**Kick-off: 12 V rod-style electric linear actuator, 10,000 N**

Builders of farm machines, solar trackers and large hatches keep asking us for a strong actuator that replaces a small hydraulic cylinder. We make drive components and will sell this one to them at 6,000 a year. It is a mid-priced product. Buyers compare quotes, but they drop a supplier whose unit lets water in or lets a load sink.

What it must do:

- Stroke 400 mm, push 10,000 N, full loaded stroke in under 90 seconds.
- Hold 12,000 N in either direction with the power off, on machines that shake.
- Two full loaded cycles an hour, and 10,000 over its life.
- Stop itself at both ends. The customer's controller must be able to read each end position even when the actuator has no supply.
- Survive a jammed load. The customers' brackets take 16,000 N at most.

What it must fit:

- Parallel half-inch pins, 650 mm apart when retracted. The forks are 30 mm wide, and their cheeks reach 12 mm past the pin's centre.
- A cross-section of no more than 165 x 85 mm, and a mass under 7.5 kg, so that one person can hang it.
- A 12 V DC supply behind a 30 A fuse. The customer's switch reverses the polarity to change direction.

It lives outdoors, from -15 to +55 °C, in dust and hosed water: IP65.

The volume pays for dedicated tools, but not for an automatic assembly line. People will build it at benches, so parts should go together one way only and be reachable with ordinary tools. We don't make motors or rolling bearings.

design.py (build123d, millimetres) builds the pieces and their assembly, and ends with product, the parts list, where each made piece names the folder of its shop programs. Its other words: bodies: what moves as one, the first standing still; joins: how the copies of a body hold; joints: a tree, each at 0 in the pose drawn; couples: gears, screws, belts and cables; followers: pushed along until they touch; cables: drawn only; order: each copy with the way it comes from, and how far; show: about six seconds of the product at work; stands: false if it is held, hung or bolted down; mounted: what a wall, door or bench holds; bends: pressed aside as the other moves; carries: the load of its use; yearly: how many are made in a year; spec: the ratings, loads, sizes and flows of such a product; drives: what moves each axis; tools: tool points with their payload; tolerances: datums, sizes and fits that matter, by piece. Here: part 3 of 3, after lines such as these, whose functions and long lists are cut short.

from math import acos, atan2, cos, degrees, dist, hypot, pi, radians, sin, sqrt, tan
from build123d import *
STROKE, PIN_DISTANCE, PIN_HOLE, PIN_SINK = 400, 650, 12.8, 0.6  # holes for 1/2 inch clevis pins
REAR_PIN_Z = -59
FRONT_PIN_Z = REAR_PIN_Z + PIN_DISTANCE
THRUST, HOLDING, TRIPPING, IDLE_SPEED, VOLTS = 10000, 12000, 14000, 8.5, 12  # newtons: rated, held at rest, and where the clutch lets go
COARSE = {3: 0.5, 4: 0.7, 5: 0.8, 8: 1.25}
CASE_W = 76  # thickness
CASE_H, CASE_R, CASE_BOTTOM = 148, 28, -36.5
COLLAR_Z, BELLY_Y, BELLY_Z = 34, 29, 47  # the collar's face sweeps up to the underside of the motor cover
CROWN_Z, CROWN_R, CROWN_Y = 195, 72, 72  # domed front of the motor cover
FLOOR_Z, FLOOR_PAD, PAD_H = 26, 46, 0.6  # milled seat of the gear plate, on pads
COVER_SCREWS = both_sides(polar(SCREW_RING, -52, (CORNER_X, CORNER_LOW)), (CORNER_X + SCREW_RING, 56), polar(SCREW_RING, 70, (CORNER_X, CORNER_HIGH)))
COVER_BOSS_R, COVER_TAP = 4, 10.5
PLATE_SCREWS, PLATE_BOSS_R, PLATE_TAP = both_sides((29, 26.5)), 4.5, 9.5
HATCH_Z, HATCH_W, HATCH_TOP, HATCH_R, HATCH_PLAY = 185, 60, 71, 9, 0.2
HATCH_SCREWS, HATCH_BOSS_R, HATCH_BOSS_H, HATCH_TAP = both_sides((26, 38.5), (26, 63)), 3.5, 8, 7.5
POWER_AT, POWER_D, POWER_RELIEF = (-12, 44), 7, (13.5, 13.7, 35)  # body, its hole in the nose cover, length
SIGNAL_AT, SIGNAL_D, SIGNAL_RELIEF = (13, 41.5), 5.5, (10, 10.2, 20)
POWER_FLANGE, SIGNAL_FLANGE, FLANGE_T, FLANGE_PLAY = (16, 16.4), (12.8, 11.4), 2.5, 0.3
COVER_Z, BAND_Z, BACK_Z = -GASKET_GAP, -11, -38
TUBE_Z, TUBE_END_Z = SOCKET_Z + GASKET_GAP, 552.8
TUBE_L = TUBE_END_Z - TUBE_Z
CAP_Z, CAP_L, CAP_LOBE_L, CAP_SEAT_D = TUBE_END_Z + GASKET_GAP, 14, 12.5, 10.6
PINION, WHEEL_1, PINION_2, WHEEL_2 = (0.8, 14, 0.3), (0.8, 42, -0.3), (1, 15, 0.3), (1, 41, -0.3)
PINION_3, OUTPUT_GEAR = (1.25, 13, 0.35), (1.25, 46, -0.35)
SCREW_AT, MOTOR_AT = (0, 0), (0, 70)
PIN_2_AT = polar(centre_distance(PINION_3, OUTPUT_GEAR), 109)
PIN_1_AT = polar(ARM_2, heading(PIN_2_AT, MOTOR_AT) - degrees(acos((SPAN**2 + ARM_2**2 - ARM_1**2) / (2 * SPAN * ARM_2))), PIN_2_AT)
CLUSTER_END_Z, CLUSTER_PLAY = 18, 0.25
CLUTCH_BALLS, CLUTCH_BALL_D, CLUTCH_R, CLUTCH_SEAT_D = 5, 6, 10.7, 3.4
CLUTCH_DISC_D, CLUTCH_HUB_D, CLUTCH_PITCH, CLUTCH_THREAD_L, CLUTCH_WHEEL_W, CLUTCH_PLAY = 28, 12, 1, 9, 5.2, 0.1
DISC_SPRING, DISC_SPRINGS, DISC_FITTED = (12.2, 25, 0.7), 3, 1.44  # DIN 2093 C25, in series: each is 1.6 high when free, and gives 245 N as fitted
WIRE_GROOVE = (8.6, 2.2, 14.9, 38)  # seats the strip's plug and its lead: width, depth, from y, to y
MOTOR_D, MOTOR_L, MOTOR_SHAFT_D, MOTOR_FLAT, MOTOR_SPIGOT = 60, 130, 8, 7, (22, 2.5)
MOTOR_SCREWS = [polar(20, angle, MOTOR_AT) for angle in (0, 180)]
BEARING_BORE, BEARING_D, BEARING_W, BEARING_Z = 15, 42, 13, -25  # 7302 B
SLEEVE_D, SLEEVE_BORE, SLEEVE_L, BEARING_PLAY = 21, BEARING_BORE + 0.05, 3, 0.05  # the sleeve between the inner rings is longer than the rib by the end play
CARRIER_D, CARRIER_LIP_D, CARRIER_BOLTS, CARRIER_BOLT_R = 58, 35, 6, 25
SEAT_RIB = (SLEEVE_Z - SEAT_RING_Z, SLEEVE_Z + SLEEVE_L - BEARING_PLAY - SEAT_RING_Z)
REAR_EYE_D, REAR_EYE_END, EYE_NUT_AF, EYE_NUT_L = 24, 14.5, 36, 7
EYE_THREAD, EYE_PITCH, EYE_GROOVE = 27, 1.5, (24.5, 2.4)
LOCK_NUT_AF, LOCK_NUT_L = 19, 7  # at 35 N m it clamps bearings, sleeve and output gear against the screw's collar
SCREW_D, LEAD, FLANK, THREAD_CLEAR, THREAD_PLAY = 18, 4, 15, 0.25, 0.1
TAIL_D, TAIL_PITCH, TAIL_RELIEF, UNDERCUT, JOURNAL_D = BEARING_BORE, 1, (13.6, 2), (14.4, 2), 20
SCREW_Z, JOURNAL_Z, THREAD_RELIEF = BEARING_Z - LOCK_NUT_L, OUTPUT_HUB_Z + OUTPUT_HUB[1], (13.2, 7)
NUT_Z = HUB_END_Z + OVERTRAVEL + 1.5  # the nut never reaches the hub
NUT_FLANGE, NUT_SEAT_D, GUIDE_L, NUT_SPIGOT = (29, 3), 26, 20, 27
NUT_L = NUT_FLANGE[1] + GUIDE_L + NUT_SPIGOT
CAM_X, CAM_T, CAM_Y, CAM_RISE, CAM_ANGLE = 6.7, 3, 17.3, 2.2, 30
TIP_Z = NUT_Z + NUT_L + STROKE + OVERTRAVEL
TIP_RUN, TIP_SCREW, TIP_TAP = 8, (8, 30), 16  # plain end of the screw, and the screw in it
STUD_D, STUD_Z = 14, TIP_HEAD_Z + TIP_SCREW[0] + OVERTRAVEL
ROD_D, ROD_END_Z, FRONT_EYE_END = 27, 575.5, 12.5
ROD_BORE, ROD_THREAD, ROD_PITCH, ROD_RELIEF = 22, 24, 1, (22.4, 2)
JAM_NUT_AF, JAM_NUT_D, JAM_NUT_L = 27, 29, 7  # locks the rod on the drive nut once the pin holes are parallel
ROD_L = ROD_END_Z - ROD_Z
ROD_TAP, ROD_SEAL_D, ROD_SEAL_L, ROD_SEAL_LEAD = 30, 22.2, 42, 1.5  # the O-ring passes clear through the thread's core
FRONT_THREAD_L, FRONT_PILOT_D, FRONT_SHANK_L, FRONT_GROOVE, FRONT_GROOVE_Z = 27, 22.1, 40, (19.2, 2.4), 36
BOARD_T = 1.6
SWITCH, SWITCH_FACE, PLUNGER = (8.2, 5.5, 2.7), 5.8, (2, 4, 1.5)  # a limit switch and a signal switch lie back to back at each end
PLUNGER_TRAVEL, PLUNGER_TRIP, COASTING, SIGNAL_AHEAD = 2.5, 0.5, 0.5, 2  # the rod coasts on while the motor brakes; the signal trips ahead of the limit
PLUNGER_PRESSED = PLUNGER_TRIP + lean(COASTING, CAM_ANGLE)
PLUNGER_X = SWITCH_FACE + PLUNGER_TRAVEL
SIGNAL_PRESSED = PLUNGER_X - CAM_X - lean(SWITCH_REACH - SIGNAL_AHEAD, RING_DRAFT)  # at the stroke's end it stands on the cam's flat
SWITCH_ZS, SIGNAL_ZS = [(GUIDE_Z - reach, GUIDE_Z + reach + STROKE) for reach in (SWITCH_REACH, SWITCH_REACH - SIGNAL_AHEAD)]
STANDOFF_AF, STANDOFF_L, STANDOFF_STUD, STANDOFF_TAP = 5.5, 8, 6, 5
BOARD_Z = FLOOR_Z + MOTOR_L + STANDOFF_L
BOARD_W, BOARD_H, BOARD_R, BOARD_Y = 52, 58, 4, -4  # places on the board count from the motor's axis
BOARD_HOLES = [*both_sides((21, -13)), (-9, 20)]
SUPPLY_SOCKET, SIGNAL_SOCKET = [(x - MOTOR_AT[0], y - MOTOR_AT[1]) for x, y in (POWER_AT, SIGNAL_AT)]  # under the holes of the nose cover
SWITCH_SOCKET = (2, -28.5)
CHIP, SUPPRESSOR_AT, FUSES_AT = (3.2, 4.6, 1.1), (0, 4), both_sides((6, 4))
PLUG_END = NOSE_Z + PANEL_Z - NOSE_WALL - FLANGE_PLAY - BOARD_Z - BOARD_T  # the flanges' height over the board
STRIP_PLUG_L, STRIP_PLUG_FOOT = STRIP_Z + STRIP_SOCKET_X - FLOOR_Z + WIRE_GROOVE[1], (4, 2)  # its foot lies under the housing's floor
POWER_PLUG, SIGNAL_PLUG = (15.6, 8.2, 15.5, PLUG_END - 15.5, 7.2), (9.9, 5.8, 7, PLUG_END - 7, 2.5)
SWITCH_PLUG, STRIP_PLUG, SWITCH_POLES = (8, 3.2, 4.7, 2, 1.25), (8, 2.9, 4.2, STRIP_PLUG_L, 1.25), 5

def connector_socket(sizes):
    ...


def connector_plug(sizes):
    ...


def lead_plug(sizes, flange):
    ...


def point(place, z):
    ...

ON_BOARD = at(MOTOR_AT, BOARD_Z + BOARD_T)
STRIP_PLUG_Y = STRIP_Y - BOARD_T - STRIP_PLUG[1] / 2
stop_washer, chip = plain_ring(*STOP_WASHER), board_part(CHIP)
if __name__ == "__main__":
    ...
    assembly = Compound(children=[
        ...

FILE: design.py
        *[ON_BOARD * Pos(*place) * chip for place in FUSES_AT],  # Resettable fuse
        ON_BOARD * Pos(*SUPPLY_SOCKET) * connector_socket(POWER_PLUG),  # Supply socket-1
        ON_BOARD * Pos(*SUPPLY_SOCKET) * lead_plug(POWER_PLUG, POWER_FLANGE),  # Supply plug-1
        ON_BOARD * Pos(*SIGNAL_SOCKET) * connector_socket(SIGNAL_PLUG),  # Signal socket-1
        ON_BOARD * Pos(*SIGNAL_SOCKET) * lead_plug(SIGNAL_PLUG, SIGNAL_FLANGE),  # Signal plug-1
        ON_BOARD * Pos(*SWITCH_SOCKET) * connector_socket(SWITCH_PLUG),  # Switch socket-1
        ON_BOARD * Pos(*SWITCH_SOCKET) * connector_plug(SWITCH_PLUG),  # Switch plug-1
    ])


FRONT, REAR, UP, DOWN, TUBE_SIDE = [1, 0, 0], [-1, 0, 0], [0, 0, 1], [0, 0, -1], [0, -1, 0]


def copies(name, first, last=None):
    return [f"{name}-{k}" for k in (range(1, first + 1) if last is None else range(first, last + 1))]


def made(material, finish=None, **more):
    return {"material": material, "finish": finish or material, **more}


def thread(d, pitch, start, end, male=False, place=(0, 0)):
    return {"male": male, "d": d, "pitch": pitch, "from": [*place, start], "to": [*place, end]}


def taps(places, d, start, end):
    return [thread(d, COARSE[d], start, end, place=place) for place in places]


def sealing_screw(head, d, length, grams):
    return {"bought": f"{head} sealing screw M{d} x {length}, A2, with an O-ring under its head and a locking patch", "material": "stainless steel 304", "finish": "stainless steel",
            "grams": grams, "threads": [thread(d, COARSE[d], 0, -length, True)]}


def put(*names, side=None, travel=40, **more):
    return {"put": [n for name in names for n in ([name] if isinstance(name, str) else name)], **({"from": side, "travel": travel} if side else {}), **more}


def spindle(name, place, z):
    return {"name": name, "type": "hinge", "on": "frame", "moves": name, "at": point(place, z), "axis": FRONT}


def mesh(follows, wheel, copy, drive, mate, mate_copy):
    return {"follows": follows, "drive": drive, "ratio": -mate[1] / wheel[1], "between": [copy, mate_copy]}


def plunger(name, z, axis, pressed):
    return {"name": f"{name} switch", "type": "slide", "on": "frame", "moves": f"{name} plunger", "at": point((axis[2] * SWITCH_FACE, CAM_Y), z), "axis": axis, "range": [-pressed, PLUNGER_TRAVEL - pressed]}


def cable(d, finish, through):
    return {"d": d, "finish": finish, "through": [["frame", [round(v, 2) for v in place], [round(v, 4) for v in way]] for place, way in through]}


def lead(d, finish, corners, widest=150):
    """A cable on the frame: straights between corners, each corner bent as widely as its neighbours allow."""
    corners = [Vector(*corner) for corner in corners]
    ways = [(b - a).normalized() for a, b in zip(corners, corners[1:])]
    halves = [0, *[radians(a.get_angle(b)) / 2 for a, b in zip(ways, ways[1:])], 0]
    room = [0.98 * (b - a).length / max(tan(p) + tan(q), 1e-9) for a, b, p, q in zip(corners, corners[1:], halves, halves[1:])]
    through = [(corners[0], ways[0])]
    for k in range(1, len(corners) - 1):
        radius, before, after = min(room[k - 1], room[k], widest), ways[k - 1], ways[k]
        reach = radius * tan(halves[k])
        middle = corners[k] + (after - before) * radius * tan(halves[k] / 2) / (2 * cos(halves[k]))
        bend = [(corners[k] - before * reach, before), (middle, (before + after).normalized()), (corners[k] + after * reach, after)]
        through += [spot for spot in bend if halves[k] > 1e-3 and (spot[0] - through[-1][0]).length > d / 2]
    return cable(d, finish, [spot for spot in through if (spot[0] - corners[-1]).length > d / 4] + [(corners[-1], ways[-1])])


def switch_core(k):
    """One core of the ribbon from the strip's plug: in the gear plate's groove, taped under the motor, and round the board's edge."""
    x, lane, under = k * STRIP_PLUG[4], FLOOR_Z - WIRE_GROOVE[1] / 2, MOTOR_AT[1] - MOTOR_D / 2 - SIGNAL_CORE
    plug, edge = (SWITCH_SOCKET[0] + x, MOTOR_AT[1] + SWITCH_SOCKET[1]), MOTOR_AT[1] + BOARD_Y - BOARD_H / 2 - 1.3 * SIGNAL_CORE
    end = BOARD_Z + BOARD_T + SWITCH_PLUG[2] + SWITCH_PLUG[3]
    corners = [((x, STRIP_PLUG_Y + STRIP_PLUG[1] / 2 + STRIP_PLUG_FOOT[0]), lane), ((x, edge), lane), ((x, edge), BELLY_Z), ((x, under), 1.5 * BELLY_Z), ((x, under), MOTOR_L),
               ((plug[0], edge), BOARD_Z - STANDOFF_L), ((plug[0], edge), end + 4), (plug, end + 4), (plug, end)]
    return lead(SIGNAL_CORE, "grey plastic", [point(*corner) for corner in corners], 3.5 * SIGNAL_CORE)


POWER_CORE, SIGNAL_CORE, SIGNAL_END = 2.8, 0.9, 1.4  # 2.5, 0.14 and 0.25 mm2
RELIEF_Z = BOARD_Z + BOARD_T + PLUG_END
POLES, COLOURS = ((-1, "red plastic"), (1, "black plastic")), ((-1, "brown plastic"), (0, "white plastic"), (1, "blue plastic"))
# Both leads lie hanked beside the tube under one twist tie.
POWER_HANK = [(335, 44, 50.6), (377, 43, 44), (420, 28, 42), (465, 42, 44), (465, 91, 46), (418, 97, 46), (378, 66, 45), (332, 77, 53), (286, 80, 57), (294, 95, 4), (342, 84, 6), (378, 61, 22),
              (413, 90, 14), (468, 87, 6), (456, 53, 51), (378, 51, 38), (347, 56, 12), (298, 60, 10), (295, 57, 62), (347, 60, 61), (378, 58, 49), (405, 60, 52)]
SIGNAL_HANK = [(300, 41.5, 25.6), (333, 37, 24), (377, 44, 29), (410, 33, 30), (448, 31, 35), (451, 63, 4), (403, 60, 6), (378, 53, 23), (334, 72, 4), (282, 70, 3), (286, 70, 46),
               (330, 72, 41), (378, 64, 33), (394, 62, 33)]
TIE_X, TIE_Y, TIE_Z = 377, (36, 78), (11, 56)
POWER_ENDS = 47  # stripped length
SIGNAL_ENDS = 15  # the same, tucked under the hank
CABLES = [
    lead(POWER_D, "black rubber", [point(POWER_AT, RELIEF_Z), *POWER_HANK]),
    lead(SIGNAL_D, "black rubber", [point(SIGNAL_AT, RELIEF_Z), *SIGNAL_HANK]),
    lead(1.5, "black plastic", [(TIE_X, y, z) for y, z in ((sum(TIE_Y) / 2, TIE_Z[1]), (TIE_Y[1], TIE_Z[1]), (TIE_Y[1], TIE_Z[0]), (TIE_Y[0], TIE_Z[0]), (TIE_Y[0], TIE_Z[1]), (sum(TIE_Y) / 2, TIE_Z[1]))], 12),
    *[lead(POWER_CORE, finish, [Vector(*POWER_HANK[-1]) + step for step in ((0, 0, -1.5 * k), (12, 0, -1.5 * k), (POWER_ENDS, -2 * k, -6 * k))]) for k, finish in POLES],
    *[lead(SIGNAL_END, finish, [Vector(*SIGNAL_HANK[-1]) + step for step in ((0, SIGNAL_END * k, 0), (6, SIGNAL_END * k - 1, 0), (SIGNAL_ENDS, 2 * k - 3, 0))]) for k, finish in COLOURS],
    *[switch_core(k - (SWITCH_POLES - 1) / 2) for k in range(SWITCH_POLES)],
]

BLACK = "#26272b paint"
MOTOR = "brushed DC motor 60 x 130, 12 V 180 W at 10% duty, 3700 rpm idle, 0.8 N m at 29 A, 0.18 ohm, with 6.3 mm tabs, thermal cut-out and suppression capacitors"
BEARING = "angular-contact ball bearing 7302 B-2RS, 15 x 42 x 13, 40 degrees, flush ground, rated 13 kN dynamic and 6.7 kN static"
LIMIT_SWITCH = "subminiature long-travel limit switch, normally closed, opens at 0.5 of 2.5 mm, 0.5 A 30 V DC"
SIGNAL_SWITCH = "subminiature long-travel limit switch, normally open, closes at 0.5 of 2.5 mm, 0.5 A 30 V DC"
POWER_LEAD = "power lead 2 x 2.5 mm2 with a moulded, flanged and keyed plug XT60 (30 A, 60 A peak) and its strain relief grommet, IP65"
SIGNAL_LEAD = "signal lead 3 x 0.25 mm2 with a moulded, flanged and keyed plug (3 poles at 2.5 mm, 3 A) and its strain relief grommet, IP65"
PIECES = {
    "Housing": made("aluminium A380", BLACK, threads=taps(COVER_SCREWS, 4, 0, COVER_TAP) + taps(PLATE_SCREWS, 5, FLOOR_Z, FLOOR_Z + PLATE_TAP) + taps(HATCH_SCREWS, 3, HATCH_Z, HATCH_Z - HATCH_TAP)),
    "Rear cover": made("aluminium A380", BLACK),
    "Front cap": made("aluminium A380", BLACK),
    "Gear plate": made("aluminium A380"),
    "Nose cover": made("PA6-GF30", "#26272b plastic"),
    "Label": made("PET", "white plastic"),
    "Outer tube": made("aluminium 6063-T6", "anodised aluminium"),
    "Cover gasket": made("rubber NBR", "black rubber"),
    "Hatch gasket": made("foam", "black rubber"),  # closed-cell EPDM
    "Tube gasket": made("rubber NBR", "black rubber"),
    "Rod bush": made("acetal (POM)", "white plastic"),
    "Guide ring": made("acetal (POM)", "white plastic"),
    "Tip guide": made("acetal (POM)", "white plastic"),
    "Pinion": made("sintered steel"),
    "Brake driver": made("sintered steel"),
    "First cluster": made("case-hardening steel 16MnCr5", "steel", threads=[thread(CLUTCH_HUB_D, CLUTCH_PITCH, 0, CLUTCH_THREAD_L, True)]),
    "Clutch disc": made("sintered steel"),
    "Clutch wheel": made("sintered steel"),
    "Second cluster": made("sintered steel"),
    "Output gear": made("sintered steel"),
    "Brake spring": made("spring steel", flexible=True),
    "Bearing sleeve": made("steel C45", "steel"),
    "Tip sleeve": made("free-cutting steel 11SMnPb30", "steel"),
    "Lock nut": made("steel C45", "steel", threads=[thread(TAIL_D, TAIL_PITCH, 0, LOCK_NUT_L)]),
    "Seat ring": made("steel C45", "steel"),
    "Rear eye": made("steel C45", "zinc steel", threads=[thread(EYE_THREAD, EYE_PITCH, BACK_Z - REAR_PIN_Z - EYE_NUT_L, BACK_Z - REAR_PIN_Z, True)]),
    "Eye nut": made("free-cutting steel 11SMnPb30", "zinc steel", threads=[thread(EYE_THREAD, EYE_PITCH, 0, EYE_NUT_L)]),
    "Drive nut": made("phosphor bronze", "bronze", threads=[thread(ROD_THREAD, ROD_PITCH, NUT_L, NUT_L - NUT_SPIGOT + ROD_RELIEF[1], True)]),
    "Jam nut": made("steel C45", "steel", threads=[thread(ROD_THREAD, ROD_PITCH, 0, JAM_NUT_L)]),
    "Rod": made("stainless steel 304", "polished stainless steel", threads=[thread(ROD_THREAD, ROD_PITCH, 0, ROD_TAP), thread(ROD_THREAD, ROD_PITCH, ROD_L, ROD_L - ROD_TAP)]),
    "Front eye": made("steel C45", "zinc steel", threads=[thread(ROD_THREAD, ROD_PITCH, ROD_END_Z - FRONT_PIN_Z - FRONT_THREAD_L, ROD_END_Z - FRONT_PIN_Z - ROD_RELIEF[1], True)]),
    "Switch strip": made("FR4", "green plastic"),
    "Relay board": made("FR4", "green plastic"),
}
BOUGHT = {
    "Motor stator": {"bought": MOTOR, "material": "steel", "finish": "zinc steel", "grams": 1130,
                     "threads": taps([(x - MOTOR_AT[0], y - MOTOR_AT[1]) for x, y in MOTOR_SCREWS], 5, 0, 10.5) + taps(BOARD_HOLES, 3, MOTOR_L, MOTOR_L - 10)},
    "Motor rotor": {"bought": MOTOR, "material": "steel", "finish": "copper", "grams": 620},
    # The thread is rolled, which a lathe cannot do; its roller supplies the screw with the ends machined. It runs in MoS2 grease.
    "Lead screw": {"bought": "thread-rolled trapezoidal lead screw Tr18x4 7e (ISO 2904), C45, with machined ends", "material": "steel C45", "finish": "steel", "grams": 820,
                   "threads": [thread(TAIL_D, TAIL_PITCH, 0, LOCK_NUT_L, True), thread(TIP_SCREW[0], COARSE[TIP_SCREW[0]], TIP_Z - SCREW_Z, TIP_Z - SCREW_Z - TIP_TAP)]},
    "Bearing inner ring": {"bought": BEARING, "material": "bearing steel 100Cr6", "finish": "steel", "grams": 28},
    "Bearing outer ring": {"bought": BEARING, "material": "bearing steel 100Cr6", "finish": "steel", "grams": 52},
    "Screw bush": {"bought": "wrapped plain bush ISO 3547, 20 x 23 x 15, greased", "material": "phosphor bronze", "finish": "bronze", "grams": 13},
    "Gear bush": {"bought": "wrapped flanged bush ISO 3547, 6 x 8 x 8, flange 12 x 1, greased", "material": "phosphor bronze", "finish": "bronze", "grams": 1.6},
    "Gear pin": {"bought": "hardened and ground shaft 6 f7 x 50", "material": "bearing steel 100Cr6", "finish": "steel", "grams": 11},
    "Plate dowel": {"bought": "ISO2338 3x6"},

    "Key": {"bought": "parallel key DIN 6885 A, 5 x 5 x 12", "material": "steel C45", "finish": "steel", "grams": 2.1},
    "Brake drum": {"bought": "hardened and ground inner ring IR 17 x 22 x 13, greased", "material": "bearing steel 100Cr6", "finish": "steel", "grams": 15},
    "Pinion clip": {"bought": "DIN6799 4"},
    "Clutch ball": {"bought": "BALL 6"},
    "Clutch washer": {"bought": "hardened thrust washer AS 1226, 12 x 26 x 1", "material": "bearing steel 100Cr6", "finish": "steel", "grams": 3.2},
    "Disc spring": {"bought": "disc spring DIN 2093 C25, 25 x 12.2 x 0.7, 1.6 high when free", "material": "spring steel", "finish": "blackened steel", "grams": 2.1},
    "Clutch nut": {"bought": "ISO4035 M12x1"},
    "Stop washer": {"bought": "heavy washer DIN 7349, 8.4 x 21 x 4", "material": "steel", "finish": "zinc steel", "grams": 9.1},
    "Wiper seal": {"bought": "steel-cased rod wiper seal 27 x 33 x 5, NBR", "material": "rubber NBR", "finish": "black rubber", "grams": 5},
    "Rear eye seal": {"bought": "ORING 24.5x1.5", "material": "rubber NBR"},
    "Front eye seal": {"bought": "ORING 19x1.8", "material": "rubber NBR"},
    "Supply plug": {"bought": POWER_LEAD, "material": "PA6", "finish": "black plastic", "grams": 5},
    "Power relief": {"bought": POWER_LEAD, "material": "TPE", "finish": "black rubber", "grams": 5},
    "Signal plug": {"bought": SIGNAL_LEAD, "material": "PA6", "finish": "black plastic", "grams": 1.5},
    "Signal relief": {"bought": SIGNAL_LEAD, "material": "TPE", "finish": "black rubber", "grams": 2},
    "Limit switch": {"bought": LIMIT_SWITCH, "material": "PBT-GF30", "finish": "black plastic", "grams": 0.3},
    "Switch plunger": {"bought": LIMIT_SWITCH, "material": "acetal (POM)", "finish": "red plastic", "grams": 0.02},
    "Signal switch": {"bought": SIGNAL_SWITCH, "material": "PBT-GF30", "finish": "black plastic", "grams": 0.3},
    "Signal plunger": {"bought": SIGNAL_SWITCH, "material": "acetal (POM)", "finish": "white plastic", "grams": 0.02},
    "Strip socket": {"bought": "keyed side-entry blind-mate socket, 5 poles at 1.25 mm, 1 A", "material": "PA6", "finish": "white plastic", "grams": 0.1},
    "Strip plug": {"bought": "keyed right-angle blind-mate plug, 5 poles at 1.25 mm, 1 A", "material": "PA6", "finish": "white plastic", "grams": 0.3},
    "Switch socket": {"bought": "keyed socket Molex PicoBlade, 5 poles, 1 A", "material": "PA6", "finish": "white plastic", "grams": 0.2},
    "Switch plug": {"bought": "keyed plug Molex PicoBlade, 5 poles, 1 A", "material": "PA6", "finish": "white plastic", "grams": 0.1},
    "Signal socket": {"bought": "keyed socket JST XH, 3 poles, 3 A", "material": "PA6", "finish": "white plastic", "grams": 0.4},
    "Supply socket": {"bought": "keyed board socket XT60, 2 poles, 30 A, 60 A peak", "material": "PA6", "finish": "yellow plastic", "grams": 3.5},
    "Motor socket": {"bought": "board receptacle for a 6.3 x 0.8 mm tab, 30 A, 80 A peak", "material": "phosphor bronze", "finish": "tin", "grams": 0.8},
    "Motor relay": {"bought": "sealed board relay, changeover, 12 V coil 0.1 A, contacts 40 A, 120 A inrush", "material": "PBT-GF30", "finish": "black plastic", "grams": 14},
    "Brake resistor": {"bought": "moulded wirewound resistor 0.33 ohm, 5 W", "material": "PBT-GF30", "finish": "white plastic", "grams": 5},
    "Coil suppressor": {"bought": "two-way suppressor diode for a 12 V relay coil, surface-mounted", "material": "PBT-GF30", "finish": "black plastic", "grams": 0.05},
    "Resettable fuse": {"bought": "resettable fuse 0.3 A, 30 V, surface-mounted", "material": "PBT-GF30", "finish": "green plastic", "grams": 0.05},
    "Coil diode": {"bought": "rectifier diode 1 A, surface-mounted", "material": "PBT-GF30", "finish": "black plastic", "grams": 0.05},
    "Vent patch": {"bought": "self-adhesive vent patch 10.2 across, IP67: a porous membrane on a polyester backing", "material": "PET", "finish": "black plastic", "grams": 0.02},
    "Standoff": {"bought": "male-female hexagon standoff M3 x 8", "material": "brass C360", "finish": "brass", "grams": 1.8,
                 "threads": [thread(3, COARSE[3], 0, -STANDOFF_STUD, True), thread(3, COARSE[3], STANDOFF_L, STANDOFF_L - STANDOFF_TAP)]},
    "Cover screw": sealing_screw("socket head", 4, 20, 2.7),
    "Cap screw": sealing_screw("button head", 5, 25, 4.2),
    "Tube screw": {"bought": "ISO7380 M5x25"},
    "Plate screw": {"bought": "ISO7380 M5x12"},
    "Carrier screw": {"bought": "ISO7380 M4x25"},
    "Hatch screw": {"bought": "ISO7380 M3x10", "finish": "stainless steel"},
    "Board screw": {"bought": "ISO4762 M3x5"},
    "Tip screw": {"bought": "ISO4762 M8x30"},
}

product = {
    "name": "Electric linear actuator, 12 V, 400 mm, 10,000 N",
    "yearly": 6000,
    "pieces": {**{name: {"folder": name.lower().replace(" ", "_"), **piece} for name, piece in PIECES.items()}, **BOUGHT},
    "bodies": {
        "frame": ["Housing-1"],
        "rod": ["Drive nut-1", "Guide ring-1", "Jam nut-1", "Rod-1", "Front eye-1", "Front eye seal-1"],
        "screw": ["Lead screw-1", "Output gear-1", "Key-1", "Bearing sleeve-1", *copies("Bearing inner ring", 2), "Lock nut-1", *copies("Stop washer", 2), "Tip sleeve-1", "Tip guide-1", "Tip screw-1"],
        "second cluster": ["Second cluster-1", *copies("Gear bush", 3, 4)],
        "first cluster": ["First cluster-1", *copies("Gear bush", 2), "Clutch disc-1", "Clutch wheel-1", *copies("Clutch ball", CLUTCH_BALLS), "Clutch washer-1",
                          *copies("Disc spring", DISC_SPRINGS), "Clutch nut-1"],
        "rotor": ["Motor rotor-1", "Brake driver-1", "Brake spring-1", "Pinion-1", "Pinion clip-1"],
        "rear plunger": ["Switch plunger-1"],
        "front plunger": ["Switch plunger-2"],
        "rear signal plunger": ["Signal plunger-1"],
        "front signal plunger": ["Signal plunger-2"],
    },
    "joins": [
        ["Label-1", "Housing-1", "glue"], ["Vent patch-1", "Nose cover-1", "glue"],
        ["Lock nut-1", "Lead screw-1", "glue"], ["Tip screw-1", "Lead screw-1", "glue"], ["Drive nut-1", "Rod-1", "glue"], ["Jam nut-1", "Drive nut-1", "glue"], ["Front eye-1", "Rod-1", "glue"],
        ["Clutch nut-1", "First cluster-1", "glue"], ["Eye nut-1", "Rear eye-1", "glue"],
        *[[copy, part, "glue"] for screws, part in ((copies("Carrier screw", CARRIER_BOLTS), "Seat ring-1"), (copies("Tube screw", 4), "Outer tube-1"),
                                                    (copies("Plate screw", 2) + copies("Hatch screw", 4), "Housing-1"), (copies("Plate screw", 3, 4) + copies("Standoff", 3), "Motor stator-1")) for copy in screws],
        *[[screw, standoff, "glue"] for screw, standoff in zip(copies("Board screw", 3), copies("Standoff", 3))],
        ["Wiper seal-1", "Front cap-1", "press"], ["Rod bush-1", "Front cap-1", "press"], ["Pinion clip-1", "Motor rotor-1", "snap"],
        *[[copy, "Gear plate-1", "press"] for copy in ("Screw bush-1", "Brake drum-1", "Plate dowel-1", *copies("Gear pin", 2))],
        *[[copy, "First cluster-1", "press"] for copy in copies("Gear bush", 2)],
        *[[copy, "Second cluster-1", "press"] for copy in copies("Gear bush", 3, 4)],
        *[[copy, "Switch strip-1", "solder"] for copy in ("Strip socket-1", *copies("Limit switch", 2), *copies("Signal switch", 2), *copies("Coil diode", 2))],
        *[[copy, "Relay board-1", "solder"] for copy in ("Supply socket-1", "Signal socket-1", "Switch socket-1", *copies("Motor socket", 2),
                                                             "Motor relay-1", "Brake resistor-1", "Coil suppressor-1", *copies("Resettable fuse", 2))],
        *[[f"{name} plug-1", f"{name} socket-1", "press"] for name in ("Strip", "Switch", "Supply", "Signal")],
    ],
    "joints": [
        {"name": "stroke", "type": "slide", "on": "frame", "moves": "rod", "at": point(SCREW_AT, CAP_Z), "axis": FRONT, "range": [0, STROKE]},
        spindle("screw", SCREW_AT, BEARING_Z + BEARING_W / 2),
        spindle("second cluster", PIN_2_AT, CLUSTER_END_Z),
        spindle("first cluster", PIN_1_AT, CLUSTER_END_Z),
        spindle("rotor", MOTOR_AT, FLOOR_Z),
        plunger("rear", SWITCH_ZS[0], DOWN, PLUNGER_PRESSED),
        plunger("front", SWITCH_ZS[1], DOWN, 0),
        plunger("rear signal", SIGNAL_ZS[0], UP, SIGNAL_PRESSED),
        plunger("front signal", SIGNAL_ZS[1], UP, 0),
    ],
    "couples": [
        {"follows": "screw", "drive": "stroke", "ratio": -360 / LEAD, "between": ["Lead screw-1", "Drive nut-1"]},
        mesh("second cluster", PINION_3, "Second cluster-1", "screw", OUTPUT_GEAR, "Output gear-1"),
        mesh("first cluster", PINION_2, "First cluster-1", "second cluster", WHEEL_2, "Second cluster-1"),
        mesh("rotor", PINION, "Pinion-1", "first cluster", WHEEL_1, "Clutch wheel-1"),
    ],
    "followers": [{"joint": f"{end}{kind} switch", "between": [f"{piece}-{k}", "Guide ring-1"], "toward": -1}
                  for kind, piece in (("", "Switch plunger"), (" signal", "Signal plunger")) for k, end in ((1, "rear"), (2, "front"))],
    "bends": [["Brake spring-1", "Brake drum-1"]],
    # One rail: 12 V DC from an outside supply with a 30 A fuse, stop button and two-pole reversing switch; its polarity sets the direction.
    # It gives 22 to 27 A at rated thrust, 30 A when the clutch lets go, and 60 A for the first hundredths of a second.
    # Power lead (2 x 2.5 mm2) -> XT60 plug -> relay board -> changeover relay (40 A, 120 A inrush) -> the motor's tabs. When the relay drops, 0.33 ohm brakes the motor.
    # The coil (0.1 A) has a suppressor, and is fed through a 0.3 A resettable fuse, the five-core ribbon, and one of two limit switches, each with a diode for its direction.
    # The signal lead has two potential-free contacts (30 V, 0.3 A), closed at the rear and at the front end, with a resettable fuse in their common; nothing joins it to the rail.
    # The brake is a spring and has no supply; there is no encoder.
    "cables": CABLES,
    # Peak is where the clutch lets go. Speed is idle; at rated thrust it is 6 mm/s. The screw and the wrap-spring brake hold the load without power.
    "drives": [{"joint": "stroke", "by": ["Motor stator-1", "Motor rotor-1"], "rated": THRUST, "peak": TRIPPING, "speed": IDLE_SPEED, "brake": True}],
    "tools": [{"on": "Front eye-1", "at": point(SCREW_AT, FRONT_PIN_Z), "payload_kg": round(THRUST / 9.81)}],
    "order": [
        put("Housing-1"),
        {"group": "drive unit", "steps": [
            put("Gear plate-1"),
            put("Screw bush-1", "Brake drum-1", "Plate dowel-1", side=FRONT, travel=30),
            put(copies("Gear pin", 2), side=REAR, travel=30),
            {"group": "motor", "steps": [
                put("Motor stator-1", "Motor rotor-1"),
                put(copies("Standoff", 3), side=FRONT, travel=15),
                {"group": "relay board", "steps": [
                    put("Relay board-1"),
                    put("Supply socket-1", "Signal socket-1", "Switch socket-1", side=FRONT, travel=10),
                    put("Motor relay-1", "Brake resistor-1", "Coil suppressor-1", copies("Resettable fuse", 2), side=FRONT, travel=10),
                    put(copies("Motor socket", 2), side=REAR, travel=10)]},
                put("@relay board", side=FRONT, travel=15),
                put(copies("Board screw", 3), side=FRONT, travel=25)]},
            put("@motor", side=FRONT, travel=40),
            put(copies("Plate screw", 3, 4), side=REAR, travel=60),
            put("Brake driver-1", side=REAR, travel=50),
            put("Brake spring-1", side=REAR, travel=50),
            put("Pinion-1", side=REAR, travel=50),
            put("Pinion clip-1", side=UP, travel=45),
            put("Switch plug-1", "Strip plug-1", side=FRONT, travel=20)]},
        put("@drive unit", side=REAR, travel=180),
        put(copies("Plate screw", 2), side=REAR, travel=55),
        put("Tube gasket-1", side=FRONT, travel=CROWN_Z),
        put("Outer tube-1", side=FRONT, travel=CROWN_Z),
        put(copies("Tube screw", 4), side=REAR, travel=80),
        {"group": "strip", "steps": [
            put("Switch strip-1"),
            *[put(f"{body}-{k}", f"{pin}-{k}", side=TUBE_SIDE, travel=8) for body, pin in (("Limit switch", "Switch plunger"), ("Signal switch", "Signal plunger")) for k in (1, 2)],
            put("Strip socket-1", copies("Coil diode", 2), side=TUBE_SIDE, travel=8)]},
        put("@strip", side=FRONT, travel=TUBE_L + 2),
        {"group": "spindle", "steps": [
            put("Lead screw-1"),
            put("Drive nut-1", side=FRONT, travel=TIP_Z - NUT_Z + 2, lead=LEAD, at=point(SCREW_AT, NUT_Z)),
            put("Guide ring-1", side=FRONT, travel=TIP_Z - NUT_Z + 2),
            put("Jam nut-1", side=FRONT, travel=TIP_Z - NUT_Z + 2),
            put("Stop washer-1", side=FRONT, travel=10),
            put("Tip sleeve-1", side=FRONT, travel=10),
            put("Tip guide-1", side=FRONT, travel=15),
            put("Stop washer-2", side=FRONT, travel=10),
            put("Tip screw-1", side=FRONT, travel=35),
            {"group": "rod", "steps": [
                put("Front eye-1"),
                put("Front eye seal-1", side=REAR, travel=30),
                put("Rod-1", side=REAR, travel=ROD_END_Z - STUD_Z + 5)]},
            put("@rod", side=FRONT, travel=ROD_L)]},
        # The cams ride over the front switches.
        put("@spindle", side=FRONT, travel=TUBE_END_Z - SCREW_Z + 5, aside={"Switch plunger-2": [0, 0, CAM_X - PLUNGER_X], "Signal plunger-2": [0, 0, PLUNGER_X - CAM_X]}),
        put("Key-1", path=[[0, 0, -5], [-55, 0, 0]]),
        {"group": "second cluster", "steps": [put("Second cluster-1"), put("Gear bush-3", side=REAR, travel=10), put("Gear bush-4", side=FRONT, travel=10)]},
        put("@second cluster", side=REAR, travel=55),
        {"group": "first cluster", "steps": [
            put("First cluster-1"),
            put("Gear bush-1", side=REAR, travel=10),
            put("Gear bush-2", side=FRONT, travel=10),
            put("Clutch disc-1", side=REAR, travel=25),
            put("Clutch wheel-1", side=REAR, travel=20),
            put(copies("Clutch ball", CLUTCH_BALLS), side=REAR, travel=20),
            *[put(copy, side=REAR, travel=20) for copy in ("Clutch washer-1", *copies("Disc spring", DISC_SPRINGS)[::-1], "Clutch nut-1")]]},
        put("@first cluster", side=REAR, travel=55),
        put("Output gear-1", side=REAR, travel=55),
        put("Bearing inner ring-2", "Bearing outer ring-2", side=REAR, travel=40),
        put("Bearing sleeve-1", side=REAR, travel=35),
        put("Seat ring-1", side=REAR, travel=40),
        put("Bearing inner ring-1", "Bearing outer ring-1", side=REAR, travel=30),
        put("Lock nut-1", side=REAR, travel=20),
        put("Rear eye-1", side=REAR, travel=20),
        put(copies("Carrier screw", CARRIER_BOLTS), side=REAR, travel=70),
        put("Rear eye seal-1", side=REAR, travel=40),
        put("Cover gasket-1", side=REAR, travel=80),
        put("Rear cover-1", side=REAR, travel=80),
        put(copies("Cover screw", len(COVER_SCREWS)), side=REAR, travel=55),
        put("Eye nut-1", side=REAR, travel=40),
        put("Tube gasket-2", side=FRONT, travel=60),
        {"group": "cap", "steps": [put("Front cap-1"), put("Rod bush-1", side=FRONT, travel=20), put("Wiper seal-1", side=FRONT, travel=10)]},
        put("@cap", side=FRONT, travel=60),
        put(copies("Cap screw", 4), side=FRONT, travel=70),
        put("Hatch gasket-1", side=FRONT, travel=15),
        put("Supply plug-1", "Power relief-1", side=FRONT, travel=30),
        put("Signal plug-1", "Signal relief-1", side=FRONT, travel=30),
        {"group": "nose", "steps": [put("Nose cover-1"), put("Vent patch-1", side=REAR, travel=30)]},
        put("@nose", path=[[65, 0, 0], [0, 30, 0]]),  # threaded over both leads from their free ends
        put(copies("Hatch screw", len(HATCH_SCREWS)), side=FRONT, travel=20),
        put("Label-1", side=UP, travel=10),
    ],
    # Rib and sleeve set the bearings' end play.
    "tolerances": {piece: {"datums": [[radius, 0, faces[0]]], "features": [{"at": [radius, 0, faces[1]], "place": 0.02}]}
                   for piece, radius, faces in (("Seat ring", (CARRIER_LIP_D + BEARING_D) / 4, SEAT_RIB), ("Bearing sleeve", (SLEEVE_BORE + SLEEVE_D) / 4, (0, SLEEVE_L)))},
    "show": [{"move": {"stroke": STROKE}, "seconds": 3, "steady": True}, {"move": {"stroke": 0}, "seconds": 3, "steady": True}],
    "stands": False,
    "mounted": ["Rear eye-1"],
    "carries": [{"on": ["Front eye-1"], "newtons": THRUST, "way": REAR}],
    "spec": {"grams": 6700, "volts": VOLTS, "watts": 300, "ip": 65, "size": [PIN_DISTANCE + REAR_EYE_END + FRONT_EYE_END, CASE_H, CASE_W],
             "loads": [{"on": "Front eye-1", "newtons": HOLDING, "way": FRONT, "at": point(SCREW_AT, FRONT_PIN_Z)}]},
}
